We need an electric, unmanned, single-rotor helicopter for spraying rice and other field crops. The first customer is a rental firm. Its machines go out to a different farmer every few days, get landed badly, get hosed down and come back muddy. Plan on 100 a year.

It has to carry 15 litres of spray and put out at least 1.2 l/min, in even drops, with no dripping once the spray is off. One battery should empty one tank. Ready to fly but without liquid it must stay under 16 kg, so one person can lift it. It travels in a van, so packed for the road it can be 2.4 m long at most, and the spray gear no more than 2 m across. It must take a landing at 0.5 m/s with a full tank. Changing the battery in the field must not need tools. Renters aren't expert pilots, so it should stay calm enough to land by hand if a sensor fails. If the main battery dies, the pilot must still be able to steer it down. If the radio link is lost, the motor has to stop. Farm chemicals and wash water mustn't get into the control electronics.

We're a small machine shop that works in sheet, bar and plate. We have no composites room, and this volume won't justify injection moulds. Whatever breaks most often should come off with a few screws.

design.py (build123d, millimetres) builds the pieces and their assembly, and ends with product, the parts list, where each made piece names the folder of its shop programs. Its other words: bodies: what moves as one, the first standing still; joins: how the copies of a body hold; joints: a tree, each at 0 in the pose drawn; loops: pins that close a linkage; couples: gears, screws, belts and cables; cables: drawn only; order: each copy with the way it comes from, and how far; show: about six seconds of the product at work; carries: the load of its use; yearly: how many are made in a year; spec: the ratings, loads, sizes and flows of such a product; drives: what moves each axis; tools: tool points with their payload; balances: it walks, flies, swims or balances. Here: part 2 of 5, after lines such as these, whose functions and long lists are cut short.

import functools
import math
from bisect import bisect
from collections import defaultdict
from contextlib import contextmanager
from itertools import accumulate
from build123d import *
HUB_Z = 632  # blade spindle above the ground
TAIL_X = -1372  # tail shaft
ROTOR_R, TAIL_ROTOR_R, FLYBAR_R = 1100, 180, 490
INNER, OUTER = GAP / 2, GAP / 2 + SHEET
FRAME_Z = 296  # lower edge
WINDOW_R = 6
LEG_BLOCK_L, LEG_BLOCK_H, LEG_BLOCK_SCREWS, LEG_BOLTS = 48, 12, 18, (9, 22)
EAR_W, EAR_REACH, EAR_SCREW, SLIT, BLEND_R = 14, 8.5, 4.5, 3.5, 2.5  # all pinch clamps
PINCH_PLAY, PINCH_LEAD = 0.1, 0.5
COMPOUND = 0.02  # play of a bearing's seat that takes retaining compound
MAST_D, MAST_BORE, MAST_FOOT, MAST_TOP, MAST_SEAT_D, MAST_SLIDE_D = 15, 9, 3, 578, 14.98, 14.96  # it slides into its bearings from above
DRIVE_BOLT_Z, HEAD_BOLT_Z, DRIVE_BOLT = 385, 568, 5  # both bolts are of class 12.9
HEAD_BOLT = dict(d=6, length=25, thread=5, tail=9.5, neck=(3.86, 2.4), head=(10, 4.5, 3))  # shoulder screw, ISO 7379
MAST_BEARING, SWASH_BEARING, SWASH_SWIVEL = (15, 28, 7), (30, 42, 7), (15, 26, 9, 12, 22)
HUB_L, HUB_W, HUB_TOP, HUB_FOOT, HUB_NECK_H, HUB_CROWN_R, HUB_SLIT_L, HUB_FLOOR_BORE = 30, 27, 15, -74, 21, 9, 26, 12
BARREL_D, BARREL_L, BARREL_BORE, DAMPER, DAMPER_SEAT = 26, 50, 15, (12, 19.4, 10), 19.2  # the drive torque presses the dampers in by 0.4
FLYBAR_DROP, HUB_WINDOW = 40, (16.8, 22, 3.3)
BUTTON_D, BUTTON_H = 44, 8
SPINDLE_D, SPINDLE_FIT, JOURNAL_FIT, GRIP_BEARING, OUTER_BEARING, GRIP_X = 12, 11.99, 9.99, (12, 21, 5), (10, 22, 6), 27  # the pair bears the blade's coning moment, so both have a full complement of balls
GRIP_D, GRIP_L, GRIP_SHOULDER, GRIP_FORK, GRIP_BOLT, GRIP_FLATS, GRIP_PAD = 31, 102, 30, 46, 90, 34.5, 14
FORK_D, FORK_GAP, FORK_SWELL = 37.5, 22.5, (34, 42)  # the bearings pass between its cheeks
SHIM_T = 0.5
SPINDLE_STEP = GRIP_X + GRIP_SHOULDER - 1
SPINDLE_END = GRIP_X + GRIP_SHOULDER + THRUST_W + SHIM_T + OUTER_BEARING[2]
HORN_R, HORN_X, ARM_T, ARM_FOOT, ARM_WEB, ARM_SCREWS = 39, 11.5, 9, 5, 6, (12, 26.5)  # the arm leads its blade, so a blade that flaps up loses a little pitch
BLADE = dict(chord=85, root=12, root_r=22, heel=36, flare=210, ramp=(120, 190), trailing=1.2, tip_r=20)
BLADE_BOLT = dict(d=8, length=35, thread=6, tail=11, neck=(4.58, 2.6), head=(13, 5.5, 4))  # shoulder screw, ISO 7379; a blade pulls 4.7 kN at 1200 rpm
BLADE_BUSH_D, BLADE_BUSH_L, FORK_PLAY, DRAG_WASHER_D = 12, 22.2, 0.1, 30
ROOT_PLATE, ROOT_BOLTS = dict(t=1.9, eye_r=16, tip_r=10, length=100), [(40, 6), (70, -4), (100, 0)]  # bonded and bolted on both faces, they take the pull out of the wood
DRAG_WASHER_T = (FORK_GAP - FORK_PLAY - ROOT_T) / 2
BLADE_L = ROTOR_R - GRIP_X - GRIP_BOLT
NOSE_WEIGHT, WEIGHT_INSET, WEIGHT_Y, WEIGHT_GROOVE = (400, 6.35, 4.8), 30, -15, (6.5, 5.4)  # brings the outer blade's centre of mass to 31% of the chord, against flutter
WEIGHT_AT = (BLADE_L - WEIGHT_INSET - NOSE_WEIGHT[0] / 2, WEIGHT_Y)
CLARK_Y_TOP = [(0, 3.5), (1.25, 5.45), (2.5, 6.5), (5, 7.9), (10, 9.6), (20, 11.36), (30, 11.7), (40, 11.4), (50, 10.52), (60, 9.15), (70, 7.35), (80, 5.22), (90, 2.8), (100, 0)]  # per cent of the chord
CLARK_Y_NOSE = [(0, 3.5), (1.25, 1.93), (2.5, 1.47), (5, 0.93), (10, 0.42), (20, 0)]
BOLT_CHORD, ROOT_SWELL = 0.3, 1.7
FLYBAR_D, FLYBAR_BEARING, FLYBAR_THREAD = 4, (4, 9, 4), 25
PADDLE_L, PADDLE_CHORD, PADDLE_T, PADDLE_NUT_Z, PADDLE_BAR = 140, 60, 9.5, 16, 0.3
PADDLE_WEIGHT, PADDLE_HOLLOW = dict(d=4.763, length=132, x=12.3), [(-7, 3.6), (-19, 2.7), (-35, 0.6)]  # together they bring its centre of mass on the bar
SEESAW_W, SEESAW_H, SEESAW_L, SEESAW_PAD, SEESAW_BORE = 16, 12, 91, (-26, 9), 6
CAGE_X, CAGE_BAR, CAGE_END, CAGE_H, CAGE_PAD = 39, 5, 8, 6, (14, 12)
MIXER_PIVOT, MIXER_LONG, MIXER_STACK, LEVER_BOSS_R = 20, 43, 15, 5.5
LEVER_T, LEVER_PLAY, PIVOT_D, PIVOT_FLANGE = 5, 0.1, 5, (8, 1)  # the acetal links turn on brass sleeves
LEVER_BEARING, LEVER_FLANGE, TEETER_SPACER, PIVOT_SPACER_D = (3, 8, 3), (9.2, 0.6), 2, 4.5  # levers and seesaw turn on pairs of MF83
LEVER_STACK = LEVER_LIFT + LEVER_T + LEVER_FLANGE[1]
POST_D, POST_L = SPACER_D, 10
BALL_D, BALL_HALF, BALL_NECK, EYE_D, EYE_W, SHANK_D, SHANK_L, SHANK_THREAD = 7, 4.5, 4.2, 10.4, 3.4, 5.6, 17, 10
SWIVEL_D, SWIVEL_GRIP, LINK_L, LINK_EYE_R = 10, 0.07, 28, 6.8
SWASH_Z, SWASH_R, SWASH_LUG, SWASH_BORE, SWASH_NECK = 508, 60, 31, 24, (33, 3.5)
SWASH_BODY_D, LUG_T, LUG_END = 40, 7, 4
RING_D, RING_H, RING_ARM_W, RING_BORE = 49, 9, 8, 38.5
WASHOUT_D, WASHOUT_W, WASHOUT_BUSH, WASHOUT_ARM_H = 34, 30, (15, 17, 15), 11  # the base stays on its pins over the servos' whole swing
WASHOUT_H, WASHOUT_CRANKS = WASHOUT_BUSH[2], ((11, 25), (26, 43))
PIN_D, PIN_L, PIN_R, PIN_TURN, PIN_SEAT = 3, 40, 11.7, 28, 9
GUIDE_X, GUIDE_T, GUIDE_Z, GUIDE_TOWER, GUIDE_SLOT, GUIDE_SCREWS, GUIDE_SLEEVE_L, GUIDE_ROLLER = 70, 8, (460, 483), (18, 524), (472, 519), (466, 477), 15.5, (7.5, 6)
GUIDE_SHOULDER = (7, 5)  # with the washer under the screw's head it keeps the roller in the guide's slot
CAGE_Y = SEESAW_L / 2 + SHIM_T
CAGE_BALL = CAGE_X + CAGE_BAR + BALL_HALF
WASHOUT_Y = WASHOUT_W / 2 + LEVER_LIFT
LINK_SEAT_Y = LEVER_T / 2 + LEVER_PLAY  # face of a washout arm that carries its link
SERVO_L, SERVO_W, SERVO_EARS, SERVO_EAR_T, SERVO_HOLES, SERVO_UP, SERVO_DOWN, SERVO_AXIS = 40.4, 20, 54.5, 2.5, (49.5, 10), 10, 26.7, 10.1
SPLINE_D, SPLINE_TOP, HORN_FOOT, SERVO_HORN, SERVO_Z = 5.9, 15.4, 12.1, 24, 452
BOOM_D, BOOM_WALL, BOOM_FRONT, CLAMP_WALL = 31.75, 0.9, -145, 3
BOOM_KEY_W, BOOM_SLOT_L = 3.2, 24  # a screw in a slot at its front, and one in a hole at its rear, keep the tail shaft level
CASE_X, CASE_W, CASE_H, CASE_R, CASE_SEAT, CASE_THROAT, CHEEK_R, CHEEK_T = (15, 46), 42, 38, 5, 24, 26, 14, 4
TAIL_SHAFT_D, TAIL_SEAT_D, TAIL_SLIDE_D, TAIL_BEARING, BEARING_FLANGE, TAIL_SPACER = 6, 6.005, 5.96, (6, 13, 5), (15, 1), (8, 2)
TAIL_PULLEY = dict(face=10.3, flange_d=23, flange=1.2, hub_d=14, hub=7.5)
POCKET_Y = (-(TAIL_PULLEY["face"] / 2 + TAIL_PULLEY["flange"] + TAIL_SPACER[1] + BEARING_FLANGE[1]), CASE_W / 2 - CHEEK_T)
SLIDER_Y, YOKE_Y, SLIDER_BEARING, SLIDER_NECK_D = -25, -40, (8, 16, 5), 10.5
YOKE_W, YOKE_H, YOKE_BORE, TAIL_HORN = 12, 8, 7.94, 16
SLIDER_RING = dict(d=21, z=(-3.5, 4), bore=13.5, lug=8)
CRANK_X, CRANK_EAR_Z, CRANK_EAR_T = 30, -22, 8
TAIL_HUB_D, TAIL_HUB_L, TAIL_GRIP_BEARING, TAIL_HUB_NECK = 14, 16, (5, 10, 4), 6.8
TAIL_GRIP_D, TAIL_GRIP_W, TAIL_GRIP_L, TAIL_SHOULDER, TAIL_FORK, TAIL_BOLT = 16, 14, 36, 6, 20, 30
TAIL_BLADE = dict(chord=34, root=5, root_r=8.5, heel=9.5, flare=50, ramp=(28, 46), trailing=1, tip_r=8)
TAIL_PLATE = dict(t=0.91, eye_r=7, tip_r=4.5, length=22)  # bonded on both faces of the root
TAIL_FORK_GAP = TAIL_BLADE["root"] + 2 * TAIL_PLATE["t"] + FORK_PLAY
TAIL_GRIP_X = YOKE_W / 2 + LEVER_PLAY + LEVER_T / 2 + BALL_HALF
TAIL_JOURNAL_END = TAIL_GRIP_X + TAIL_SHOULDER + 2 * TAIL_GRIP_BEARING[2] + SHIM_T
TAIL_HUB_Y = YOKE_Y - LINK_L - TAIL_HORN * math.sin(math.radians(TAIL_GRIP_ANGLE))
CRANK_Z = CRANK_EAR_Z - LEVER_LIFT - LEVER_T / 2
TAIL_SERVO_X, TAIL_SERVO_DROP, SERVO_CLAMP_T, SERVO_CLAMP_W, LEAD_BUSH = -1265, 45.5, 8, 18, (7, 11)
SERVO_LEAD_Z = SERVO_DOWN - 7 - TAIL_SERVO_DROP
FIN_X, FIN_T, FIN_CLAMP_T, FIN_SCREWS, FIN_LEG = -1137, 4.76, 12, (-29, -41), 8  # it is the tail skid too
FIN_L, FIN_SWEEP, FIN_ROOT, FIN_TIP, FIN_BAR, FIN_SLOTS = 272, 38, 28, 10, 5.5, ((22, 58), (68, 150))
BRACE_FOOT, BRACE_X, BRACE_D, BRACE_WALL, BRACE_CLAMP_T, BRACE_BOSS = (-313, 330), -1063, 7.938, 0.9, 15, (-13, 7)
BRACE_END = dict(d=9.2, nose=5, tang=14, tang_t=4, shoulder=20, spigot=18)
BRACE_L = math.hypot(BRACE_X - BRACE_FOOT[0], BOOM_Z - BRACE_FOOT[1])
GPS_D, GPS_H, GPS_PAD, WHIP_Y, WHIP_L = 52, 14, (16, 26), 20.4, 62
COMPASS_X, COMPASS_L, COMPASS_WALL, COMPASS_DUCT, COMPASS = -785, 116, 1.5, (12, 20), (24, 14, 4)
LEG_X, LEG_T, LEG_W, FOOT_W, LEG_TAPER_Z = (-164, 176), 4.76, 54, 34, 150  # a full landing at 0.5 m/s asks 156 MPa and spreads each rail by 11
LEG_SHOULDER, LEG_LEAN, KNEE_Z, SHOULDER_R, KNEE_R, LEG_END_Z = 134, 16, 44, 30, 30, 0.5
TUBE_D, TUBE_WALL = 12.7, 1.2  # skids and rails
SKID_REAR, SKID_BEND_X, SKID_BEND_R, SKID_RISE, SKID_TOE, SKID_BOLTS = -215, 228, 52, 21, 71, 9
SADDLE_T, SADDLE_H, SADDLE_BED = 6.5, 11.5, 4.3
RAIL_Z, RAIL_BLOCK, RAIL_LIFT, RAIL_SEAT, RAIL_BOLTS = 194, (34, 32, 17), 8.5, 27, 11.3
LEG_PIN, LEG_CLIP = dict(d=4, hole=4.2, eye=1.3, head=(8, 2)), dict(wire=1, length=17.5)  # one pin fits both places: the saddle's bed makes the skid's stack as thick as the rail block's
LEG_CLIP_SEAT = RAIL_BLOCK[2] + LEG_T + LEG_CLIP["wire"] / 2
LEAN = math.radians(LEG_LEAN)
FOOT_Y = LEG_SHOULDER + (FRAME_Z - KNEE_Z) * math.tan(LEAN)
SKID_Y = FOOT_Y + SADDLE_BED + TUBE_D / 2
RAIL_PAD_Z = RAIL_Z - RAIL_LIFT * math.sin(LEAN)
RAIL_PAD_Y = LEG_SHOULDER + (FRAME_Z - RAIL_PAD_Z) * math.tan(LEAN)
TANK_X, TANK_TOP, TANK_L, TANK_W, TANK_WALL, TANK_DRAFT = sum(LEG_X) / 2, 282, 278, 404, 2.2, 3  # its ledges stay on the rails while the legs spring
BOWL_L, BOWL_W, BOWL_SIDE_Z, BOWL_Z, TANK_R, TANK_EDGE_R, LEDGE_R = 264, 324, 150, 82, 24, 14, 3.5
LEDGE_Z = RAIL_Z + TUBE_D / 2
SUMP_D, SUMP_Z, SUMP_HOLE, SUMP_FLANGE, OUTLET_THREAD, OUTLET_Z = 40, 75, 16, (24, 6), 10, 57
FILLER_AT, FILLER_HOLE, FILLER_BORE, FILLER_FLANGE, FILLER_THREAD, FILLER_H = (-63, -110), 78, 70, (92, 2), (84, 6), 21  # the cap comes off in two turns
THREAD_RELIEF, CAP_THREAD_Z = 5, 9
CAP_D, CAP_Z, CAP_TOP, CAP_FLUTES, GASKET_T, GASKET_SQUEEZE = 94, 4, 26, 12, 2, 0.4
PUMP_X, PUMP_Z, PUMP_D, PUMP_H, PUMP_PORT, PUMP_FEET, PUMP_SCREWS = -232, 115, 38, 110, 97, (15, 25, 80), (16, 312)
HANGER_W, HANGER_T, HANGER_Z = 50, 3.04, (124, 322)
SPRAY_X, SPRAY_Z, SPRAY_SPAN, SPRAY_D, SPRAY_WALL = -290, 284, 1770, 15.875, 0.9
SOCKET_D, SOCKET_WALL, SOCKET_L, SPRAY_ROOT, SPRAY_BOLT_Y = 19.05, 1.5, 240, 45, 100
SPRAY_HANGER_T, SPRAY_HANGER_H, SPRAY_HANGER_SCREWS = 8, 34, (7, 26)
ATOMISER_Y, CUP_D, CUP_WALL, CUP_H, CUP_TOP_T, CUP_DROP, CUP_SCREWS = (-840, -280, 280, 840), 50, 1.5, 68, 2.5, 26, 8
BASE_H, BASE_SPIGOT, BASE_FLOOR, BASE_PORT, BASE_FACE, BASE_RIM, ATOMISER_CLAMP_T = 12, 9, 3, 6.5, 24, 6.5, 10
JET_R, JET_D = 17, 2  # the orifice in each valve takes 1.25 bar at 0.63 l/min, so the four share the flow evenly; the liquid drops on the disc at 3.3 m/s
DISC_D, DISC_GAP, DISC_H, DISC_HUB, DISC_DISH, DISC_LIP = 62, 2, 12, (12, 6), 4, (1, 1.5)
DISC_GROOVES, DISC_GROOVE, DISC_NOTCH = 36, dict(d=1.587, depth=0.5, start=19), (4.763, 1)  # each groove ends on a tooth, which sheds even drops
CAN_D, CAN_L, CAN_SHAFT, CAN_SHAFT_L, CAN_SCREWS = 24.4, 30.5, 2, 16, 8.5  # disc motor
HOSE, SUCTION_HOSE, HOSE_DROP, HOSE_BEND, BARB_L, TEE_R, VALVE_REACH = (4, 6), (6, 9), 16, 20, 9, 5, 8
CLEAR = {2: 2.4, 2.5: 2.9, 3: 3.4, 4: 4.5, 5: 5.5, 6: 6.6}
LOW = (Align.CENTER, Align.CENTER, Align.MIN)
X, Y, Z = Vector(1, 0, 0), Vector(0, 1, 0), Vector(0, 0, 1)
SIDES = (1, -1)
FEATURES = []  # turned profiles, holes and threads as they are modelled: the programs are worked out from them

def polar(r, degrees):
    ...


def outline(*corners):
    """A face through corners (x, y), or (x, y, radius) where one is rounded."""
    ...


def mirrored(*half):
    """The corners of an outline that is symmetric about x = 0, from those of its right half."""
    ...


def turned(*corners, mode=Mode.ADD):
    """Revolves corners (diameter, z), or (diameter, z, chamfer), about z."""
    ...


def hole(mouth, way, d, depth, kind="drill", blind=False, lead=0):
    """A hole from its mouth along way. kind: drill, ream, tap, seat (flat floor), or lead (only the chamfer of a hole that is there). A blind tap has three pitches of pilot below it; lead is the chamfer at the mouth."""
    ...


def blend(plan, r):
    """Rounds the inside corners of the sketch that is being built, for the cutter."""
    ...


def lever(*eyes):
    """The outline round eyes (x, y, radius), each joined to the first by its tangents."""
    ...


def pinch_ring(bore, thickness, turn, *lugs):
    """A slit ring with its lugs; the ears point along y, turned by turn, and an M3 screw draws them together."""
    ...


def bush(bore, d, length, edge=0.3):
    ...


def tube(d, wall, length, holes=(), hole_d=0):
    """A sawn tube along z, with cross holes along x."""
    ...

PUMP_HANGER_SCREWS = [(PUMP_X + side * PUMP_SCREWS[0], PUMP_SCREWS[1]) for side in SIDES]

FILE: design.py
# ================================================================ rotor head
def make_hub():
    """The spindle lies along x through the origin; the neck is slit, and its bolt clamps it on the mast."""
    cheek = SEESAW_W / 2 + TEETER_SPACER + LEVER_BEARING[2] - LEVER_FLANGE[1]
    with BuildPart() as hub:
        with BuildSketch(Plane.YZ):
            add(outline(*mirrored((HUB_W / 2, HUB_FOOT + HUB_NECK_H), (HUB_W / 2, HUB_TOP, HUB_CROWN_R))))
        extrude(amount=HUB_L / 2, both=True)
        with BuildSketch(Plane.XY.offset(HUB_FOOT)):
            RectangleRounded(HUB_L, HUB_W, 8)
        extrude(amount=HUB_NECK_H)
        Cylinder(BARREL_D / 2, BARREL_L, rotation=(0, 90, 0))
        with BuildSketch(Plane.XZ):
            with Locations((0, -FLYBAR_DROP)):
                RectangleRounded(*HUB_WINDOW)
        extrude(amount=HUB_W, both=True, mode=Mode.SUBTRACT)
        with BuildSketch(Plane.YZ):
            with Locations((0, HUB_FOOT)):
                SlotOverall(2 * HUB_SLIT_L, SLIT, rotation=90)
        extrude(amount=HUB_L, both=True, mode=Mode.SUBTRACT)
        for side in SIDES:
            hole((side * BARREL_L / 2, 0, 0), -side * X, BARREL_BORE, BARREL_L / 2)
            hole((side * BARREL_L / 2, 0, 0), -side * X, DAMPER_SEAT, DAMPER[2], "seat", lead=0.5)
            hole((side * HUB_L / 2, 0, -FLYBAR_DROP), -side * X, LEVER_FLANGE[0] + 0.8, HUB_L / 2 - cheek, "seat")
            hole((*polar(side * PIN_R, PIN_TURN), HUB_FOOT), Z, PIN_D - 0.02, PIN_SEAT, "ream", blind=True)
        hole((cheek, 0, -FLYBAR_DROP), -X, LEVER_BEARING[1] + COMPOUND, 2 * cheek, "ream")  # MF83, both cheeks in line
        hole((0, 0, HUB_FOOT), Z, HUB_FLOOR_BORE, -HUB_FOOT - FLYBAR_DROP - HUB_WINDOW[1] / 2 + 2)
        hole((0, 0, HUB_FOOT), Z, MAST_SLIDE_D + 0.02, MAST_TOP - HUB_Z - HUB_FOOT, "seat", lead=0.5)
        hole((0, HUB_W / 2, HEAD_BOLT_Z - HUB_Z), -Y, HEAD_BOLT["d"] + 0.02, HUB_W, "ream")
        hole((0, 0, HUB_TOP), -Z, 4, HUB_TOP - BARREL_BORE / 2 + 1, "tap")
    return hub.part


def make_head_button():
    with BuildPart() as button:
        turned((CLEAR[4], 0), (10, 0), (10, 2), (BUTTON_D, 5), (BUTTON_D, BUTTON_H, 1.2), (8, BUTTON_H), (8, BUTTON_H / 2), (CLEAR[4], BUTTON_H / 2))
    return button.part


def make_spindle():
    shoulder = SPINDLE_STEP - (SPINDLE_FIT - JOURNAL_FIT) / 2
    with BuildPart() as spindle:
        turned((0, -SPINDLE_END), (JOURNAL_FIT, -SPINDLE_END, 0.5), (JOURNAL_FIT, -SPINDLE_STEP), (SPINDLE_FIT, -shoulder),
               (SPINDLE_FIT, shoulder), (JOURNAL_FIT, SPINDLE_STEP), (JOURNAL_FIT, SPINDLE_END, 0.5), (0, SPINDLE_END))
        for side in SIDES:
            hole((0, 0, side * SPINDLE_END), -side * Z, 6, 11, "tap", blind=True)
    return spindle.part


def make_spindle_spacer():
    return bush(SPINDLE_D + 0.1, 17, GRIP_X - BARREL_L / 2)


def make_grip():
    """z runs out along the blade, x toward its nose."""
    d, w, seat = GRIP_BEARING[1] + COMPOUND, GRIP_BEARING[2], OUTER_BEARING[1] + COMPOUND  # 6801 and 6900
    with BuildPart() as grip:
        turned((d, 0, 0.4), (GRIP_D, 0, 1.5), (GRIP_D, FORK_SWELL[0]), (FORK_D, FORK_SWELL[1]), (FORK_D, GRIP_L, 2.5), (seat + 0.4, GRIP_L), (seat + 0.4, GRIP_FORK), (seat, GRIP_FORK - 1),
               (seat, GRIP_SHOULDER), (SPINDLE_D + 3.5, GRIP_SHOULDER), (SPINDLE_D + 3.5, w), (d, w))
        with BuildSketch(Plane.YZ):  # fork, and flats for the bolt
            add(outline(*mirrored((FORK_GAP / 2, GRIP_FORK, 5), (FORK_GAP / 2, GRIP_L + 1))))
            with Locations(*[(side * (GRIP_FLATS + 12) / 2, GRIP_L) for side in SIDES]):
                RectangleRounded(12, 2 * (GRIP_L - GRIP_FORK), 5)
        extrude(amount=GRIP_D, both=True, mode=Mode.SUBTRACT)
        with Locations((GRIP_PAD + 2, 0, 0)):  # pad for the pitch arm
            Box(4, GRIP_D, GRIP_SHOULDER + 3, align=LOW, mode=Mode.SUBTRACT)
        hole((0, GRIP_FLATS / 2, GRIP_BOLT), -Y, BLADE_BOLT["d"] + 0.02, GRIP_FLATS, "ream")
        for z in ARM_SCREWS:
            hole((GRIP_PAD, 0, z), -X, 3, GRIP_PAD - SPINDLE_D / 2, "tap")
    return grip.part


def make_pitch_arm():
    """x runs along the blade from the grip's inner face, y toward the blade's nose."""
    x0, x1, foot = HORN_X - GRIP_X, HORN_X - GRIP_X + ARM_WEB, GRIP_PAD + ARM_FOOT
    with BuildPart() as arm:
        extrude(outline((0, GRIP_PAD, 3), (ARM_SCREWS[1] + 4.5, GRIP_PAD), (ARM_SCREWS[1] + 4.5, foot, 1), (4, foot, 4), (x1, HORN_R - 4, 4), (x1, HORN_R + 4.5, 2), (x0, HORN_R + 4.5, 1), (x0, HORN_R - 7, 3)), ARM_T / 2, both=True)
        hole((x0, HORN_R, 0), X, 3, ARM_WEB, "tap")
        for x in ARM_SCREWS:
            hole((x, GRIP_PAD, 0), Y, CLEAR[3], ARM_FOOT)
    return arm.part


def blade_curves(x, chord, trailing, swell):
    """Back and nose of a Clark Y across x, its nose toward -y and its back thickened by swell."""
    nose, rise = -BOLT_CHORD * chord, CLARK_Y_TOP[0][1] * chord / 100
    top = [Vector(x, nose + c * chord / 100, (h * chord + trailing * c) / 100) for c, h in CLARK_Y_TOP]
    top = [Vector(x, p.Y, p.Z + (swell - 1) * (p.Z - rise * (1 - (p.Y - nose) / chord))) for p in top]
    under = [Vector(x, nose + c * chord / 100, h * chord / 100) for c, h in CLARK_Y_NOSE]
    return [Edge.make_spline(points, parameters=[math.sqrt(c) for c, _ in table]) for points, table in ((top, CLARK_Y_TOP), (under, CLARK_Y_NOSE))]


def blade_section(x, chord, trailing, swell):
    back, nose = blade_curves(x, chord, trailing, swell)
    heel = Vector(x, (1 - BOLT_CHORD) * chord, 0)
    return Wire([back, Edge.make_line(back @ 1, heel), Edge.make_line(heel, nose @ 1), nose])


def blade(length, hole_d, chord, root, root_r, heel, flare, ramp, trailing, tip_r):
    """The bolt stands on z through the origin, the flat underside lies on z = 0."""
    nose, tail = -BOLT_CHORD * chord - 1, (1 - BOLT_CHORD) * chord + 1
    stations = ((-heel - 1, ROOT_SWELL), (ramp[0], ROOT_SWELL), (ramp[1], 1), (length + 1, 1))
    with BuildPart() as part:
        add(Solid.make_loft([blade_section(x, chord, trailing, swell) for x, swell in stations], ruled=True))
        with BuildSketch(Plane.XY.offset(-1)):
            add(outline((-heel, -root_r, root_r - 1), (ramp[0], -root_r, 20), (ramp[1], nose), (length, nose, tip_r), (length, tail, tip_r / 3), (flare, tail), (ramp[0] / 2, root_r, 20), (-heel, root_r, root_r - 1)))
        extrude(amount=root + 1, mode=Mode.INTERSECT)
        hole((0, 0, root), -Z, hole_d, root)
    return part.part


def make_main_blade():
    width, depth = WEIGHT_GROOVE
    with BuildPart() as wing:
        add(blade(BLADE_L, BLADE_BUSH_D, **BLADE))
        with BuildSketch():  # bed of the nose weight; epoxy fills it flush
            with Locations(WEIGHT_AT):
                SlotCenterToCenter(NOSE_WEIGHT[0] + 0.5, width)
        extrude(amount=depth, mode=Mode.SUBTRACT)
        for x, y in ROOT_BOLTS:
            hole((x, y, BLADE["root"]), -Z, 4.1, BLADE["root"], "seat")
    return wing.part


def root_plate(holes, t, eye_r, tip_r, length):
    with BuildPart() as plate:
        with BuildSketch():
            add(lever((0, 0, eye_r), (length, 0, tip_r)))
        extrude(amount=t)
        for x, y, d, kind in holes:
            hole((x, y, t), -Z, d, t, kind)
    return plate.part


def make_root_plate():
    return root_plate([(0, 0, BLADE_BUSH_D, "ream"), *[(x, y, 4.1, "drill") for x, y in ROOT_BOLTS]], **ROOT_PLATE)


def make_drag_washer():
    return bush(BLADE_BUSH_D + 0.1, DRAG_WASHER_D, DRAG_WASHER_T, edge=0.5)


def make_nose_weight():
    with BuildPart() as weight:
        Box(*NOSE_WEIGHT)
    return weight.part


def make_blade_bush():
    return bush(BLADE_BOLT["d"] + 0.1, BLADE_BUSH_D - 0.05, BLADE_BUSH_L)


def make_seesaw():
    """Each side has a pad for the teeter's pivot and its mixer's."""
    (_, d, w), (back, front) = FLYBAR_BEARING, SEESAW_PAD
    half = [(SEESAW_H / 2, -SEESAW_L / 2), (SEESAW_H / 2, back - 6, 6), (SEESAW_W / 2, back, 3), (SEESAW_W / 2, front, 3), (SEESAW_H / 2, front + 6, 6), (SEESAW_H / 2, SEESAW_L / 2)]
    with BuildPart() as seesaw:
        extrude(outline(*half, *[(-x, -y, *r) for x, y, *r in half]), SEESAW_H / 2, both=True)
        hole((0, SEESAW_L / 2, 0), -Y, SEESAW_BORE, SEESAW_L)  # drilled from both ends
        for side in SIDES:
            hole((0, side * SEESAW_L / 2, 0), -side * Y, d + COMPOUND, w, "seat", lead=0.3)  # 684; the pair is bonded in line on the bar
            for y in (0, -side * MIXER_PIVOT):
                hole((side * SEESAW_W / 2, y, 0), -side * X, 3, SEESAW_W / 2 - 1, "tap")  # the screws end 1 mm short of the bar
    return seesaw.part


FLYBAR_END = FLYBAR_R - PADDLE_L + FLYBAR_THREAD


def make_flybar():
    with BuildPart() as bar:
        Cylinder(FLYBAR_D / 2, 2 * FLYBAR_END)
    return bar.part


def make_paddle():
    """A symmetric section with its nose toward +x; the bar enters along z."""
    thick = lambda c: 5 * PADDLE_T * (0.2969 * math.sqrt(c) - 0.126 * c - 0.3516 * c ** 2 + 0.2843 * c ** 3 - 0.1015 * c ** 4) + 0.6 * c
    top = [(PADDLE_CHORD * (PADDLE_BAR - c), thick(c)) for c in (1, 0.8, 0.6, 0.4, 0.25, 0.12, 0.05, 0.012)]
    with BuildPart() as paddle:
        with BuildSketch():
            with BuildLine():
                Spline(*top, (PADDLE_CHORD * PADDLE_BAR, 0), *[(x, -y) for x, y in top[::-1]])
                Line(top[0], (top[0][0], -top[0][1]))
            make_face()
            add(outline(*PADDLE_HOLLOW, *[(x, -y) for x, y in PADDLE_HOLLOW[::-1]]), mode=Mode.SUBTRACT)
        extrude(amount=PADDLE_L)
        hole((PADDLE_WEIGHT["x"], 0, 0), Z, PADDLE_WEIGHT["d"] + 0.2, PADDLE_WEIGHT["length"], blind=True)  # shut toward the tip
        hole((0, 0, 0), Z, FLYBAR_D + 0.2, FLYBAR_THREAD + 1.5, blind=True)
        with BuildSketch(Plane.XZ):  # window for a captive nut, pointed so that it prints
            half, top = NUTS[4][0] / 2 + 0.1, PADDLE_NUT_Z + NUTS[4][2] + 0.4
            add(outline(*mirrored((half, PADDLE_NUT_Z), (half, top), (0, top + 1.2 * half))))
        extrude(amount=PADDLE_T, both=True, mode=Mode.SUBTRACT)
    return paddle.part


def make_paddle_weight():
    with BuildPart() as weight:
        Cylinder(PADDLE_WEIGHT["d"] / 2, PADDLE_WEIGHT["length"], align=LOW)
    return weight.part


def make_flybar_cage():
    with BuildPart() as cage:
        with BuildSketch():
            RectangleRounded(2 * (CAGE_X + CAGE_BAR), 2 * (CAGE_Y + CAGE_END), 14)
            RectangleRounded(2 * CAGE_X, 2 * CAGE_Y, 4, mode=Mode.SUBTRACT)
        extrude(amount=CAGE_H / 2, both=True)
        with Locations(*[(0, side * (CAGE_Y + CAGE_END / 2)) for side in SIDES]):
            Box(CAGE_PAD[0], CAGE_END, CAGE_PAD[1])
        for side in SIDES:
            hole((0, side * (CAGE_Y + CAGE_END), 0), -side * Y, FLYBAR_D + 0.02, CAGE_END, "ream")
            hole((0, side * (CAGE_Y + CAGE_END / 2), CAGE_PAD[1] / 2), -Z, 3, CAGE_PAD[1], "tap")
            hole((side * (CAGE_X + CAGE_BAR), 0, 0), -side * X, 3, CAGE_BAR, "tap")
    return cage.part


def make_mixer():
    """z = 0 is the face that carries the balls; the boss puts a bearing on each side of their line of load."""
    ends, boss = (HORN_R - MIXER_PIVOT, -MIXER_LONG), MIXER_STACK - LEVER_STACK
    with BuildPart() as mixer:
        extrude(lever((0, 0, LEVER_BOSS_R + 0.5), *[(x, 0, 3.8) for x in ends]), -LEVER_T, dir=Z)
        Cylinder(LEVER_BOSS_R, boss, align=LOW)
        hole((0, 0, boss), -Z, LEVER_BEARING[1] + COMPOUND, boss + LEVER_T, "ream")  # MF83
        for x in ends:
            hole((x, 0, 0), -Z, 3, LEVER_T, "tap")
    return mixer.part


def make_mixer_spacer():
    return bush(3.1, PIVOT_SPACER_D, MIXER_STACK - SHIM_T - 2 * LEVER_BEARING[2], edge=0.1)


def make_teeter_spacer():
    return bush(3.1, PIVOT_SPACER_D, TEETER_SPACER, edge=0.1)


def make_pivot_sleeve():
    """z = 0 is the end that the screw presses on its seat."""
    d, t = PIVOT_FLANGE
    length = LEVER_T + 2 * LEVER_PLAY
    with BuildPart() as sleeve:
        turned((3.1, 0), (PIVOT_D - 0.05, 0, 0.3), (PIVOT_D - 0.05, length), (d, length), (d, length + t, 0.2), (3.1, length + t))
    return sleeve.part


def make_link_post():
    return bush(3.1, POST_D, POST_L)


def make_guide_sleeve():
    """z = 0 is the end that bears on the link's ball."""
    d, length = GUIDE_SHOULDER
    with BuildPart() as sleeve:
        turned((3.1, 0), (d, 0, 0.8), (d, length, 0.2), (PIVOT_D, length), (PIVOT_D, GUIDE_SLEEVE_L, 0.3), (3.1, GUIDE_SLEEVE_L))
    return sleeve.part


def make_guide_roller():
    return bush(PIVOT_D + 0.1, *GUIDE_ROLLER, edge=0.8)


def make_washout_base():
    with BuildPart() as base:
        with BuildSketch():
            Circle(WASHOUT_D / 2)
            Rectangle(2 * WASHOUT_D, WASHOUT_W, mode=Mode.INTERSECT)
        extrude(amount=WASHOUT_H / 2, both=True)
        hole((0, 0, WASHOUT_H / 2), -Z, WASHOUT_BUSH[1], WASHOUT_H, "seat", lead=0.4)  # H7, for a wrapped bush to ISO 3547
        for side in SIDES:
            hole((*polar(side * PIN_R, PIN_TURN), WASHOUT_H / 2), -Z, PIN_D + 0.1, WASHOUT_H, "ream")
            hole((0, side * WASHOUT_W / 2, 0), -side * Y, 3, (WASHOUT_W - WASHOUT_BUSH[1]) / 2 + 1, "tap")
    return base.part


def make_washout_arm():
    """In the head's frame: it turns about y, and is cranked so that both its link and its rod stand in the blades' plane."""
    (short, long), tip, end = WASHOUT_CRANKS, SWASH_LUG + LUG_END, -CAGE_BALL - LUG_END
    inner = [(tip, LINK_SEAT_Y, 1), (short[1], LINK_SEAT_Y, 5), (short[0], WASHOUT_Y, 5), (-long[0], WASHOUT_Y, 5), (-long[1], BALL_HALF, 5), (end, BALL_HALF, 1)]
    with BuildPart() as arm:
        extrude(outline(*inner, *[(x + math.copysign(1.5, x) * (r > 1), y + LEVER_T, r) for x, y, r in inner[::-1]]), WASHOUT_ARM_H / 2, both=True)
        hole((0, WASHOUT_Y + LEVER_T, 0), -Y, LEVER_BEARING[1] + COMPOUND, LEVER_T, "ream")  # MF83
        hole((SWASH_LUG, LINK_SEAT_Y, 0), Y, 3, LEVER_T + 1, "tap")
        hole((-CAGE_BALL, BALL_HALF, 0), Y, 3, LEVER_T + 1, "tap")
    return arm.part


def make_radius_link():
    with BuildPart() as link:
        extrude(lever((0, 0, 4.5), (LINK_L, 0, LINK_EYE_R)), LEVER_T / 2, both=True)
        for x, d in ((0, PIVOT_D), (LINK_L, SWIVEL_D - SWIVEL_GRIP)):
            hole((x, 0, LEVER_T / 2), -Z, d, LEVER_T, "ream", lead=0.3)
    return link.part


def make_upper_swash_ring():
    """The origin is the centre that it tilts about. The washout's balls lie under the blades, along x, and the mixers' under the bar."""
    (_, d, w, *_), (neck_d, neck_h), (spigot, _, spigot_h) = SWASH_SWIVEL, SWASH_NECK, SWASH_BEARING
    low, tip, face = -w / 2 - neck_h - spigot_h, SWASH_LUG + LUG_END, SWASH_LUG - BALL_HALF
    blank = 2 * math.ceil(math.hypot(tip, BALL_HALF + LUG_T))
    with BuildSketch() as plan:
        Circle(SWASH_BODY_D / 2)
        Rectangle(w, 2 * face)
        add([Rot(0, 0, turn) * outline((0, BALL_HALF), (tip, BALL_HALF, 2), (tip, BALL_HALF + LUG_T, 2), (0, BALL_HALF + LUG_T)) for turn in (0, 180)])
        blend(plan, 3.3)
    with BuildPart() as ring:
        turned((SWASH_BORE, low), (spigot - COMPOUND, low, 0.5), (spigot - COMPOUND, low + spigot_h), (neck_d, low + spigot_h), (neck_d, -w / 2), (blank, -w / 2), (blank, w / 2), (d + COMPOUND, w / 2, 0.4), (d + COMPOUND, -w / 2), (SWASH_BORE, -w / 2))  # GE15C, 6806
        extrude(plan.sketch, -low, both=True, mode=Mode.INTERSECT)
        for side in SIDES:
            hole((side * SWASH_LUG, side * BALL_HALF, 0), side * Y, 3, LUG_T, "tap")
            hole((0, side * face, 0), -side * Y, 3, 7, "tap", blind=True)
    return ring.part


def make_lower_swash_ring():
    _, d, w = SWASH_BEARING
    reach = SWASH_R - BALL_HALF
    with BuildPart() as ring:
        with BuildSketch() as plan:
            Circle(RING_D / 2)
            add([Rot(0, 0, 120 * k - 90) * outline(*mirrored((RING_ARM_W, 0), (RING_ARM_W / 2, reach))) for k in range(3)])
            blend(plan, 8)
        extrude(amount=RING_H)
        hole((0, 0, RING_H), -Z, RING_BORE, RING_H, "seat")
        hole((0, 0, RING_H), -Z, d + COMPOUND, w, "seat", lead=0.4)  # 6806
        for k in range(3):
            hole((*polar(reach, 120 * k), RING_H / 2), (*polar(-1, 120 * k), 0), 3, 7, "tap", blind=True)
    return ring.part


# ================================================================ tail
BOOM_L = BOOM_FRONT - (TAIL_X + CASE_X[1] - CASE_SEAT)
CASE_SCREWS = (CASE_X[1] - 6, CASE_X[1] - 17)
CASE_SCREW_Z = CASE_H / 2 + EAR_SCREW + 1


def make_tail_boom():
    with BuildPart() as boom:
        add(tube(BOOM_D, BOOM_WALL, BOOM_L))
        hole((BOOM_D / 2, 0, CASE_SEAT / 2), -X, BOOM_KEY_W, 2 * BOOM_WALL)
        with BuildSketch(Plane.XZ):
            with Locations((0, BOOM_L)):
                SlotOverall(2 * BOOM_SLOT_L, BOOM_KEY_W, rotation=90)
        extrude(amount=-BOOM_D, mode=Mode.SUBTRACT)
    return boom.part


def make_tail_case():
    """The tail shaft lies along y through the origin."""
    back, front = CASE_X
    with BuildPart() as case:
        with BuildSketch(Plane.YZ.offset(back)) as section:
            RectangleRounded(CASE_W, CASE_H, CASE_R)
            add(outline(*mirrored((EAR_W / 2, 0), (EAR_W / 2, CASE_SCREW_Z + 4, 2))))
            add(outline((SLIDER_Y - 4, CRANK_EAR_Z), (-CASE_W / 4, CRANK_EAR_Z, 5), (0, CRANK_EAR_Z + CRANK_EAR_T / 2), (0, CRANK_EAR_Z + CRANK_EAR_T), (SLIDER_Y - 4, CRANK_EAR_Z + CRANK_EAR_T, 1)))
            blend(section, 3.3)
        extrude(amount=front - back)
        for y in (POCKET_Y[0], POCKET_Y[1] + CHEEK_T):
            with BuildSketch(Plane.XZ.offset(-y)):
                add(outline((back, -CHEEK_R), (back, CHEEK_R), (-CHEEK_R, CHEEK_R, CHEEK_R - 0.5), (-CHEEK_R, -CHEEK_R, CHEEK_R - 0.5)))
            extrude(amount=CHEEK_T)
        with BuildSketch(Plane.XY.offset(BOOM_D / 2 - 2)):  # slit
            with Locations((front, 0)):
                SlotOverall(2 * CASE_SEAT - 2, SLIT)
        extrude(amount=CASE_H, mode=Mode.SUBTRACT)
        hole((front, 0, 0), -X, CASE_THROAT, front - back, "seat")
        hole((front, 0, 0), -X, BOOM_D + PINCH_PLAY, CASE_SEAT, "seat", lead=PINCH_LEAD)
        hole((front - CASE_SEAT / 2, CASE_W / 2, 0), -Y, 3, (CASE_W - BOOM_D) / 2 + 0.5, "tap")
        hole((0, CASE_W / 2, 0), -Y, TAIL_BEARING[1] + COMPOUND, CASE_W / 2 - POCKET_Y[0] + CHEEK_T + 0.3, "seat", lead=0.3)  # F686, both seats in line
        hole((CRANK_X, SLIDER_Y, CRANK_EAR_Z + CRANK_EAR_T), -Z, 3, CRANK_EAR_T, "tap")
        for x in CASE_SCREWS:
            hole((x, -EAR_W / 2, CASE_SCREW_Z), Y, CLEAR[3], (EAR_W - SLIT) / 2)
            hole((x, EAR_W / 2, CASE_SCREW_Z), -Y, 3, (EAR_W - SLIT) / 2, "tap")
    return case.part


PULLEY_SCREW_Y = TAIL_PULLEY["face"] / 2 + TAIL_PULLEY["flange"] + TAIL_PULLEY["hub"] / 2
TAIL_STEP_Z, TAIL_FLATS, TAIL_FLAT = CASE_W / 2 - POCKET_Y[0] + CHEEK_T, (CASE_W / 2 - PULLEY_SCREW_Y, CASE_W / 2 - TAIL_HUB_Y), (0.5, 5)
TAIL_SHAFT_L = TAIL_FLATS[1] + TAIL_HUB_D / 2


def make_tail_shaft():
    """z runs from the left end toward the rotor."""
    with BuildPart() as shaft:
        turned((0, 0), (TAIL_SEAT_D, 0, 0.4), (TAIL_SEAT_D, TAIL_STEP_Z), (TAIL_SLIDE_D, TAIL_STEP_Z + 1), (TAIL_SLIDE_D, TAIL_SHAFT_L, 0.4), (0, TAIL_SHAFT_L))
        with Locations(*[(TAIL_SHAFT_D - TAIL_FLAT[0], 0, z) for z in TAIL_FLATS]):  # flats for the set screws of pulley and hub
            Box(TAIL_SHAFT_D, TAIL_SHAFT_D, TAIL_FLAT[1], mode=Mode.SUBTRACT)
    return shaft.part


def make_tail_spacer():
    return bush(TAIL_SHAFT_D + 0.1, *TAIL_SPACER, edge=0.2)


def make_tail_hub():
    """The blades' axis is z, the shaft's is y."""
    d, _, w = TAIL_GRIP_BEARING
    seat, journal = d + 0.005, d - 0.01  # MR105: the inner bearing is k5, the others slide on
    half = [(TAIL_HUB_D, TAIL_HUB_L / 2, 1), (TAIL_HUB_NECK, TAIL_HUB_L / 2), (TAIL_HUB_NECK, TAIL_GRIP_X), (seat, TAIL_GRIP_X), (seat, TAIL_GRIP_X + w),
            (journal, TAIL_GRIP_X + w + 1), (journal, TAIL_JOURNAL_END, 0.2), (0, TAIL_JOURNAL_END)]
    with BuildPart() as hub:
        turned(*[(d, -z, *c) for d, z, *c in half[::-1]], *half)
        hole((0, TAIL_HUB_D / 2, 0), -Y, TAIL_SHAFT_D, TAIL_HUB_D, "ream")
        hole((TAIL_HUB_D / 2, 0, 0), -X, 4, TAIL_HUB_D / 2 - 1.5, "tap")
        for side in SIDES:
            hole((0, 0, side * TAIL_JOURNAL_END), -side * Z, 3, 8.5, "tap", blind=True)
    return hub.part


def make_tail_grip():
    """z runs out along the blade; the horn stands on the side of its nose."""
    d, w = TAIL_GRIP_BEARING[1] + COMPOUND, TAIL_GRIP_BEARING[2]  # MR105
    with BuildPart() as grip:
        with BuildSketch() as section:
            Circle(TAIL_GRIP_D / 2)
            Rectangle(2 * TAIL_GRIP_D, TAIL_GRIP_W, mode=Mode.INTERSECT)
        extrude(amount=TAIL_GRIP_L)
        with BuildSketch() as horn:
            add([section.sketch, lever((0, 0, 6), (-TAIL_HORN, 0, 3.8))])
            blend(horn, 5)
        extrude(amount=LEVER_T)
        with Locations((0, 0, TAIL_FORK)):
            Box(2 * TAIL_GRIP_D, TAIL_FORK_GAP, TAIL_GRIP_L, align=LOW, mode=Mode.SUBTRACT)
        hole((0, 0, TAIL_GRIP_L), -Z, 7, TAIL_GRIP_L)
        hole((0, 0, TAIL_GRIP_L), -Z, d, TAIL_GRIP_L - TAIL_SHOULDER, "seat", lead=0.3)
        hole((0, 0, 0), Z, d, w, "seat", lead=0.3)
        hole((-TAIL_HORN, 0, 0), Z, 3, LEVER_T, "tap")
        hole((0, TAIL_GRIP_W / 2, TAIL_BOLT), -Y, 3.1, TAIL_GRIP_W)
    return grip.part


def make_tail_blade():
    return blade(TAIL_ROTOR_R - TAIL_GRIP_X - TAIL_BOLT, 3.1, **TAIL_BLADE)


def make_tail_root_plate():
    return root_plate([(0, 0, 3.1, "drill")], **TAIL_PLATE)


YOKE_NECK = SLIDER_Y - SLIDER_BEARING[2] / 2 - YOKE_Y  # from the yoke's pivots to the slider's bearing


def make_slider_sleeve():
    d, _, w = SLIDER_BEARING
    with BuildPart() as sleeve:
        turned((TAIL_SHAFT_D, -YOKE_H / 2), (YOKE_BORE - COMPOUND, -YOKE_H / 2, 0.4), (YOKE_BORE - COMPOUND, YOKE_NECK), (d + 0.006, YOKE_NECK + 0.5), (d + 0.006, YOKE_NECK + w),  # 688, k5
               (SLIDER_NECK_D, YOKE_NECK + w), (SLIDER_NECK_D, YOKE_NECK + w + 2, 0.3), (TAIL_SHAFT_D, YOKE_NECK + w + 2, 0.3))
    return sleeve.part


def make_tail_yoke():
    with BuildPart() as yoke:
        with BuildSketch():
            RectangleRounded(YOKE_W, 2 * TAIL_HORN + 8, 1)
        extrude(amount=YOKE_H / 2, both=True)
        Cylinder(SLIDER_NECK_D / 2, YOKE_NECK, align=LOW)
        hole((0, 0, YOKE_NECK), -Z, YOKE_BORE, YOKE_NECK + YOKE_H / 2, "ream", lead=0.3)
        for side in SIDES:
            hole((side * YOKE_W / 2, -side * TAIL_HORN, 0), -side * X, 3, YOKE_W, "tap")
    return yoke.part


def make_slider_ring():
    (_, d, w), (z0, z1), lug = SLIDER_BEARING, SLIDER_RING["z"], CRANK_Z + BALL_HALF
    with BuildPart() as ring:
        with BuildSketch(Plane.XY.offset(z0)) as plan:
            Circle(SLIDER_RING["d"] / 2)
            add(outline(*mirrored((SLIDER_RING["lug"] / 2, 0), (SLIDER_RING["lug"] / 2, lug))))
            blend(plan, BLEND_R)
        extrude(amount=z1 - z0)
        hole((0, 0, z0), Z, SLIDER_RING["bore"], z1 - z0, "seat")
        hole((0, 0, z0), Z, d + COMPOUND, w / 2 - z0, "seat", lead=0.4)  # 688
        hole((0, lug, 0), Y, 3, 6.5, "tap", blind=True)
    return ring.part

def make_bellcrank():
    reach = SERVO_HORN - SLIDER_Y
    with BuildPart() as crank:
        with BuildSketch() as plan:
            add(lever((0, 0, LEVER_BOSS_R + 0.5), (-CRANK_X, 0, LINK_EYE_R), (0, reach, 4)))
            blend(plan, 5)
        extrude(amount=LEVER_T / 2, both=True)
        for x, d in ((0, LEVER_BEARING[1]), (-CRANK_X, SWIVEL_D)):  # MF83, and the swivel
            hole((x, 0, LEVER_T / 2), -Z, d + COMPOUND, LEVER_T, "ream", lead=0.3)
        hole((0, reach, LEVER_T / 2), -Z, 3, LEVER_T, "tap")
    return crank.part


def make_servo_clamp():
    with BuildPart() as clamp:
        pinch_ring(BOOM_D, SERVO_CLAMP_T, 0, outline(*mirrored((SERVO_CLAMP_W / 2, 0), (SERVO_CLAMP_W / 2, -TAIL_SERVO_DROP))))
        with Locations((0, SERVO_LEAD_Z, 0)):  # way for the servo's lead
            Cylinder(LEAD_BUSH[1] / 2, SERVO_CLAMP_T, align=LOW, mode=Mode.SUBTRACT)
        for side in SIDES:
            hole((side * SERVO_HOLES[1] / 2, -TAIL_SERVO_DROP, SERVO_CLAMP_T / 2), Y, 3, 8.5, "tap", blind=True)
    return clamp.part


def make_fin_clamp():
    low = FIN_SCREWS[1] - 4
    with BuildPart() as clamp:
        pinch_ring(BOOM_D, FIN_CLAMP_T, 0, outline((FIN_T / 2, 0), (FIN_T / 2, low), (FIN_T / 2 + FIN_LEG, low, 2), (FIN_T / 2 + FIN_LEG, 0)))
        for z in FIN_SCREWS:
            hole((FIN_T / 2, z, FIN_CLAMP_T / 2), X, 3, FIN_LEG, "tap")
    return clamp.part


def make_fin():
    """The origin lies on the boom's axis, over the screws."""
    root, way = Vector(0, sum(FIN_SCREWS) / 2), Vector(polar(1, -90 - FIN_SWEEP))

    def edge(s, side, inset=0):
        p = root + way * s + way.rotate(Axis.Z, 90) * side * ((FIN_ROOT + (FIN_TIP - FIN_ROOT) * s / FIN_L) / 2 - inset)
        return p.X, p.Y

    top = FIN_SCREWS[0] + 6
    with BuildPart() as fin:
        with BuildSketch():
            add(outline((FIN_ROOT / 2, top, 3), (*edge(-4, 1), 8), (*edge(FIN_L, 1), 4), (*edge(FIN_L, -1), 4), (*edge(0, -1), 3), (-FIN_ROOT / 3, top, 2)))
            add([outline(*[(*edge(s, side, FIN_BAR), 2) for s, side in ((a, 1), (b, 1), (b, -1), (a, -1))]) for a, b in FIN_SLOTS], mode=Mode.SUBTRACT)
            with Locations(*[(0, z) for z in FIN_SCREWS]):
                Circle(CLEAR[3] / 2, mode=Mode.SUBTRACT)
        extrude(amount=FIN_T)
    return fin.part


def make_brace_clamp():
    boss, mid = OUTER - POST_L, BRACE_CLAMP_T / 2
    with BuildPart() as clamp:
        pinch_ring(BOOM_D, BRACE_CLAMP_T, 180, outline(*mirrored((boss, BRACE_BOSS[0]), (boss, BRACE_BOSS[1], 1))), outline(*mirrored((GPS_PAD[0] / 2, 0), (GPS_PAD[0] / 2, GPS_PAD[1], 1))))
        hole((0, GPS_PAD[1], mid), -Y, 4, GPS_PAD[1] - BOOM_D / 2 + 0.5, "tap")
        for side in SIDES:
            hole((side * boss, 0, mid), -side * X, 4, boss - BOOM_D / 2 + 0.5, "tap")
            hole((side * WHIP_Y, BRACE_BOSS[0], mid), Y, 3, 6, "tap", blind=True)
    return clamp.part


def make_brace_spacer():
    return bush(4.2, POST_D, POST_L)


def make_brace():
    return tube(BRACE_D, BRACE_WALL, BRACE_L - 2 * BRACE_END["shoulder"])


def make_brace_end():
    """The eye lies along x through the origin, the spigot points along z."""
    e, spigot = BRACE_END, BRACE_D - 2 * BRACE_WALL - 0.1
    with BuildPart() as end:
        turned((0, -e["nose"]), (e["d"], -e["nose"], 1.5), (e["d"], e["shoulder"], 0.5), (spigot, e["shoulder"]), (spigot, e["shoulder"] + e["spigot"], 0.5), (0, e["shoulder"] + e["spigot"]))
        with Locations(*[(side * (e["tang_t"] + e["d"]) / 2, 0, 0) for side in SIDES]):
            Box(e["d"], 2 * e["d"], 2 * e["tang"], mode=Mode.SUBTRACT)
        hole((e["tang_t"] / 2, 0, 0), -X, 4.2, e["tang_t"])
    return end.part


def make_compass_sleeve():
    """Its duct, on the left, holds the compass and passes the leads to the tail."""
    r, (deep, high) = BOOM_D / 2 + 0.15, COMPASS_DUCT
    with BuildPart() as sleeve:
        with BuildSketch() as section:
            with Locations((r, 0)):
                RectangleRounded(2 * (deep + 2 * COMPASS_WALL), high + 2 * COMPASS_WALL, 4)
                RectangleRounded(2 * (deep + COMPASS_WALL), high, 2.5, mode=Mode.SUBTRACT)
            Circle(r + COMPASS_WALL)
            Circle(r, mode=Mode.SUBTRACT)
            blend(section, 0.8)
        extrude(amount=COMPASS_L)
    return sleeve.part


# ================================================================ landing gear
def make_leg():
    """One strap bent to an arch; x = 0 is its middle."""
    shoulder, knee = math.tan((math.pi / 2 - LEAN) / 2) * LEG_T, math.tan(LEAN / 2) * LEG_T
    outside = mirrored((FOOT_Y, LEG_END_Z), (FOOT_Y, KNEE_Z, KNEE_R + LEG_T), (LEG_SHOULDER, FRAME_Z, SHOULDER_R + LEG_T))
    inside = mirrored((FOOT_Y - LEG_T, LEG_END_Z), (FOOT_Y - LEG_T, KNEE_Z - knee, KNEE_R), (LEG_SHOULDER - shoulder, FRAME_Z - LEG_T, SHOULDER_R))
    with BuildPart() as leg:
        with BuildSketch(Plane.YZ):
            add(outline(*outside, *inside[::-1]))
        extrude(amount=LEG_W / 2, both=True)
        with BuildSketch(Plane.XZ):
            add([outline((side * FOOT_W / 2, 0), (side * LEG_W, 0), (side * LEG_W, LEG_TAPER_Z), (side * LEG_W / 2, LEG_TAPER_Z)) for side in SIDES])
        extrude(amount=SKID_Y, both=True, mode=Mode.SUBTRACT)
        for sx in SIDES:
            for sy in SIDES:
                hole((sx * LEG_BOLTS[0], sy * LEG_BOLTS[1], FRAME_Z), -Z, CLEAR[4], LEG_T)
                hole((sx * SKID_BOLTS, sy * FOOT_Y, TUBE_D / 2), -sy * Y, LEG_PIN["hole"], LEG_T)
                hole((0, sy * (RAIL_PAD_Y - sx * RAIL_BOLTS * math.sin(LEAN)), RAIL_PAD_Z + sx * RAIL_BOLTS * math.cos(LEAN)), (0, -sy * math.cos(LEAN), -math.sin(LEAN)), LEG_PIN["hole"], LEG_T)
    return leg.part


SKID_KNEE = Vector(SKID_BEND_X, 0, SKID_BEND_R) + Vector(0, 0, -SKID_BEND_R).rotate(Axis.Y, -SKID_RISE)
SKID_WAY = X.rotate(Axis.Y, -SKID_RISE)
SKID_HOLES = [x + side * SKID_BOLTS for x in LEG_X for side in (-1, 1)]


def make_skid():
    with BuildPart() as skid:
        with BuildLine():
            flat = Line((SKID_REAR, 0, 0), (SKID_BEND_X, 0, 0))
            TangentArc(flat @ 1, SKID_KNEE, tangent=X)
            Line(SKID_KNEE, SKID_KNEE + SKID_WAY * SKID_TOE)
        with BuildSketch(Plane.YZ.offset(SKID_REAR)):
            Circle(TUBE_D / 2)
            Circle(TUBE_D / 2 - TUBE_WALL, mode=Mode.SUBTRACT)
        sweep()
        for x in SKID_HOLES:
            hole((x, TUBE_D / 2, 0), -Y, 4.2, TUBE_D)
    return skid.part


def make_skid_saddle():
    """The skid lies along z in its groove, the leg against y = 0."""
    with BuildPart() as saddle:
        with BuildSketch():
            add(outline(*mirrored((SADDLE_H / 2, 0), (SADDLE_H / 2, SADDLE_T))))
            with Locations((0, SADDLE_BED + TUBE_D / 2)):
                Circle(TUBE_D / 2, mode=Mode.SUBTRACT)
        extrude(amount=FOOT_W / 2, both=True)
        for side in SIDES:
            hole((0, 0, side * SKID_BOLTS), Y, LEG_PIN["hole"], SADDLE_T)
    return saddle.part


RAIL_L = LEG_X[1] - LEG_X[0] + 2 * (RAIL_SEAT - RAIL_BLOCK[0] / 2)


def make_tank_rail():
    return tube(TUBE_D, TUBE_WALL, RAIL_L)


def make_leg_pin():
    """z = 0 is the face under its head."""
    p, (head_d, head_h), tip = LEG_PIN, LEG_PIN["head"], LEG_CLIP_SEAT + 2.2
    with BuildPart() as pin:
        turned((0, -tip), (p["d"], -tip, 0.5), (p["d"], 0), (head_d, 0), (head_d, head_h, 0.5), (0, head_h))
        hole((p["d"] / 2, 0, -LEG_CLIP_SEAT), -X, p["eye"], p["d"])
    return pin.part


def make_rail_block():
    """It stands on the leg; the rail enters from +x."""
    length, width, height = RAIL_BLOCK
    with BuildPart() as block:
        with BuildSketch():
            RectangleRounded(length, width, 5)
        extrude(amount=height)
        hole((length / 2, 0, RAIL_LIFT), -X, TUBE_D + 0.1, RAIL_SEAT, "seat", lead=0.4)
        for side in SIDES:
            hole((0, side * RAIL_BOLTS, height), -Z, LEG_PIN["hole"], height)
    return block.part


# ================================================================ spray system
def bowl_side(inset):
    ledge, half = LEDGE_Z + inset, BOWL_L / 2
    arc_r = (half ** 2 + (BOWL_SIDE_Z - BOWL_Z) ** 2) / (2 * (BOWL_SIDE_Z - BOWL_Z))
    side_z = BOWL_Z + arc_r - math.sqrt((arc_r - inset) ** 2 - (half - inset) ** 2)
    with BuildSketch() as side:
        with BuildLine():
            arc = ThreePointArc((inset - half, side_z), (0, BOWL_Z + inset), (half - inset, side_z))
            Polyline(arc @ 1, (half - inset, ledge + 10), (inset - half, ledge + 10), arc @ 0)
        make_face()
        fillet(side.vertices().group_by(Axis.Y)[0], TANK_R + 6 - inset)
    return side.sketch


def tank_body(inset):
    """The tank's outside, or with inset the room in it; x = 0 is its middle."""
    ledge = LEDGE_Z + inset
    with BuildPart() as bowl:
        with BuildSketch(Plane.XZ):
            add(bowl_side(inset))
        extrude(amount=BOWL_W / 2 - inset, both=True)
        fillet([e for face in bowl.faces().filter_by(Plane.XZ) for e in face.edges() if e.center().Z < ledge + 9], TANK_R - 4 - inset)
    with BuildPart() as body:
        with BuildSketch(Plane.XY.offset(ledge)):
            RectangleRounded(TANK_L - 2 * inset, TANK_W - 2 * inset, TANK_R - inset)
        extrude(amount=TANK_TOP - inset - ledge, taper=TANK_DRAFT)
        fillet(body.edges().group_by(Axis.Z)[-1], TANK_EDGE_R - inset)
        fillet(body.edges().group_by(Axis.Z)[0], LEDGE_R - inset)
        add(bowl.part)
        fillet(body.faces().filter_by(Plane.XY).filter_by_position(Axis.Z, ledge - 0.1, ledge + 0.1)[0].inner_wires()[0].edges(), 1.5 + inset)
        with Locations((0, 0, SUMP_Z + inset)):
            Cone(SUMP_D / 2 - inset - 3, SUMP_D / 2 - inset + 3, 2 * (BOWL_Z - SUMP_Z), align=LOW)
    return body.part


def make_tank():
    with BuildPart() as tank:
        add(tank_body(0))
        add(tank_body(TANK_WALL), mode=Mode.SUBTRACT)
        hole((FILLER_AT[0] - TANK_X, FILLER_AT[1], TANK_TOP), -Z, FILLER_HOLE, TANK_WALL + 1, "seat")
        hole((0, 0, SUMP_Z), Z, SUMP_HOLE, TANK_WALL + 1, "seat")
    return tank.part


def make_filler_neck():
    (flange_d, flange_t), (d, pitch) = FILLER_FLANGE, FILLER_THREAD
    relief, root = flange_t + THREAD_RELIEF, d - 1.3 * pitch
    with BuildPart() as neck:
        turned((FILLER_BORE, -4), (FILLER_HOLE - 0.1, -4, 0.5), (FILLER_HOLE - 0.1, 0), (flange_d, 0), (flange_d, flange_t), (root, flange_t), (root, relief), (d, relief),
               (d, FILLER_H, pitch / 2), (FILLER_BORE, FILLER_H))
    FEATURES.append(dict(kind="thread", male=True, d=d, pitch=pitch, ends=(FILLER_H, relief)))
    return neck.part


def make_tank_cap():
    (d, pitch), ceiling = FILLER_THREAD, FILLER_H + GASKET_T - GASKET_SQUEEZE
    with BuildPart() as cap:
        turned((0, ceiling), (d + 1, ceiling), (d + 1, ceiling - THREAD_RELIEF), (d, ceiling - THREAD_RELIEF), (d, CAP_THREAD_Z), (d + 1, CAP_THREAD_Z), (d + 1, CAP_Z),
               (CAP_D, CAP_Z, 0.5), (CAP_D, CAP_TOP, 1.5), (0, CAP_TOP))
        hole((0, 0, CAP_TOP), -Z, 1.5, CAP_TOP - ceiling)  # vent
        with PolarLocations(CAP_D / 2 + 5, CAP_FLUTES):
            Cylinder(6.5, CAP_TOP, align=LOW, mode=Mode.SUBTRACT)
    FEATURES.append(dict(kind="thread", male=False, d=d, pitch=pitch, ends=(CAP_THREAD_Z, ceiling - THREAD_RELIEF)))
    return cap.part


def make_cap_gasket():
    with BuildPart() as gasket:
        with BuildSketch():
            Circle(FILLER_THREAD[0] / 2)
            Circle(FILLER_BORE / 2 - 1, mode=Mode.SUBTRACT)
        extrude(amount=GASKET_T)
    return gasket.part


def make_sump_fitting():
    d, t = SUMP_FLANGE
    with BuildPart() as fitting:
        turned((0, -t), (d, -t, 0.5), (d, 0), (SUMP_HOLE - 0.1, 0), (SUMP_HOLE - 0.1, TANK_WALL, 0.4), (0, TANK_WALL))
        hole((0, 0, -t), Z, OUTLET_THREAD, t + TANK_WALL, "tap")
    return fitting.part


PUMP_HOLES = [(side * PUMP_FEET[0], z) for side in SIDES for z in PUMP_FEET[1:]]


def make_pump_hanger():
    with BuildPart() as hanger:
        with BuildSketch():
            with Locations((0, sum(HANGER_Z) / 2)):
                RectangleRounded(HANGER_W, HANGER_Z[1] - HANGER_Z[0], WINDOW_R)
            with Locations((0, PUMP_Z + sum(PUMP_FEET[1:]) / 2)):
                SlotOverall(64, 20, rotation=90, mode=Mode.SUBTRACT)
            with Locations(*[(x, PUMP_Z + z) for x, z in PUMP_HOLES]):
                Circle(CLEAR[3] / 2, mode=Mode.SUBTRACT)
            with Locations(*[(x - PUMP_X, z) for x, z in PUMP_HANGER_SCREWS]):
                Circle(CLEAR[4] / 2, mode=Mode.SUBTRACT)
        extrude(amount=HANGER_T)
    return hanger.part


def make_spray_hanger():
    x, z = SPRAY_HANGER_SCREWS
    with BuildPart() as hanger:
        pinch_ring(SOCKET_D, SPRAY_HANGER_T, 90, outline(*mirrored((x - 1, 0), (x - 1, z - 10, 4), (x + 5, z - 6, 3), (x + 5, SPRAY_HANGER_H, 3))))
        for side in SIDES:
            hole((side * x, z, SPRAY_HANGER_T), -Z, 4, SPRAY_HANGER_T, "tap")
    return hanger.part


def make_boom_socket():
    return tube(SOCKET_D, SOCKET_WALL, SOCKET_L, [SOCKET_L / 2 + side * SPRAY_BOLT_Y for side in SIDES], 4.2)


def make_spray_boom():
    return tube(SPRAY_D, SPRAY_WALL, SPRAY_SPAN / 2 - SPRAY_ROOT, [SPRAY_BOLT_Y - SPRAY_ROOT], 4.2)


def make_atomiser_clamp():
    half = CUP_SCREWS + 4
    with BuildPart() as clamp:
        pinch_ring(SPRAY_D, ATOMISER_CLAMP_T, 0, outline(*mirrored((half - 4, 0), (half - 4, -HOSE_DROP + 4, 3), (half, -HOSE_DROP, 3), (half, -CUP_DROP))))
        hole((0, -HOSE_DROP, ATOMISER_CLAMP_T), -Z, HOSE[1] + 0.3, ATOMISER_CLAMP_T)  # carries the hose
        for side in SIDES:
            hole((side * CUP_SCREWS, -CUP_DROP, ATOMISER_CLAMP_T / 2), Y, 3, 6.5, "tap", blind=True)
    return clamp.part


CUP_PORT = (-14, 12)  # way for the motor's lead


def make_atomiser_cup():
    bore = CUP_D - 2 * CUP_WALL
    with BuildPart() as cup:
        turned((0, CUP_H), (0, CUP_H - CUP_TOP_T), (bore, CUP_H - CUP_TOP_T), (bore, 0, 0.4), (CUP_D, 0), (CUP_D, CUP_H, 1.5))
        hole((*CUP_PORT, CUP_H), -Z, 4, CUP_TOP_T)
        for side in SIDES:
            hole((side * CUP_SCREWS, 0, CUP_H), -Z, CLEAR[3], CUP_TOP_T)
            hole((side * CUP_D / 2, 0, BASE_SPIGOT / 2), -side * X, CLEAR[3], CUP_WALL + 0.5)
    return cup.part


def make_atomiser_base():
    """z = 0 is its underside; liquid comes in from +y and drops on the disc."""
    top, spigot, well = BASE_H + BASE_SPIGOT, CUP_D - 2 * CUP_WALL - 0.1, CAN_D + 0.2
    with BuildPart() as base:
        turned((7, 0), (CUP_D, 0, 1), (CUP_D, BASE_H), (spigot, BASE_H), (spigot, top, 0.5), (spigot - 2 * BASE_RIM, top), (spigot - 2 * BASE_RIM, BASE_H + 1), (well, BASE_H + 1, 0.5), (well, BASE_FLOOR), (7, BASE_FLOOR))
        with Locations((0, CUP_D / 2, 0)):  # the flat that the valve seals on
            Box(CUP_D, CUP_D - 2 * BASE_FACE, BASE_H, align=LOW, mode=Mode.SUBTRACT)
        hole((0, BASE_FACE, BASE_PORT), -Y, 5, 6, "tap", blind=True)
        hole((0, JET_R, 0), Z, JET_D, BASE_PORT - 1, blind=True)
        for side in SIDES:
            hole((side * CAN_SCREWS, 0, 0), Z, CLEAR[2.5], BASE_FLOOR)
            hole((side * spigot / 2, 0, BASE_H + BASE_SPIGOT / 2), -side * X, 3, BASE_RIM + 0.5, "tap")
    return base.part


def disc_groove():
    """Ends of the centre line of the groove on +x."""
    g, slope = DISC_GROOVE, DISC_DISH / (DISC_D / 2 - DISC_LIP[0] - DISC_HUB[0] / 2)
    lift = DISC_H - DISC_DISH + (g["d"] / 2 - g["depth"]) * math.hypot(1, slope)
    return [Vector(r, 0, lift + slope * (r - DISC_HUB[0] / 2)) for r in (g["start"], DISC_D / 2 + 1)]
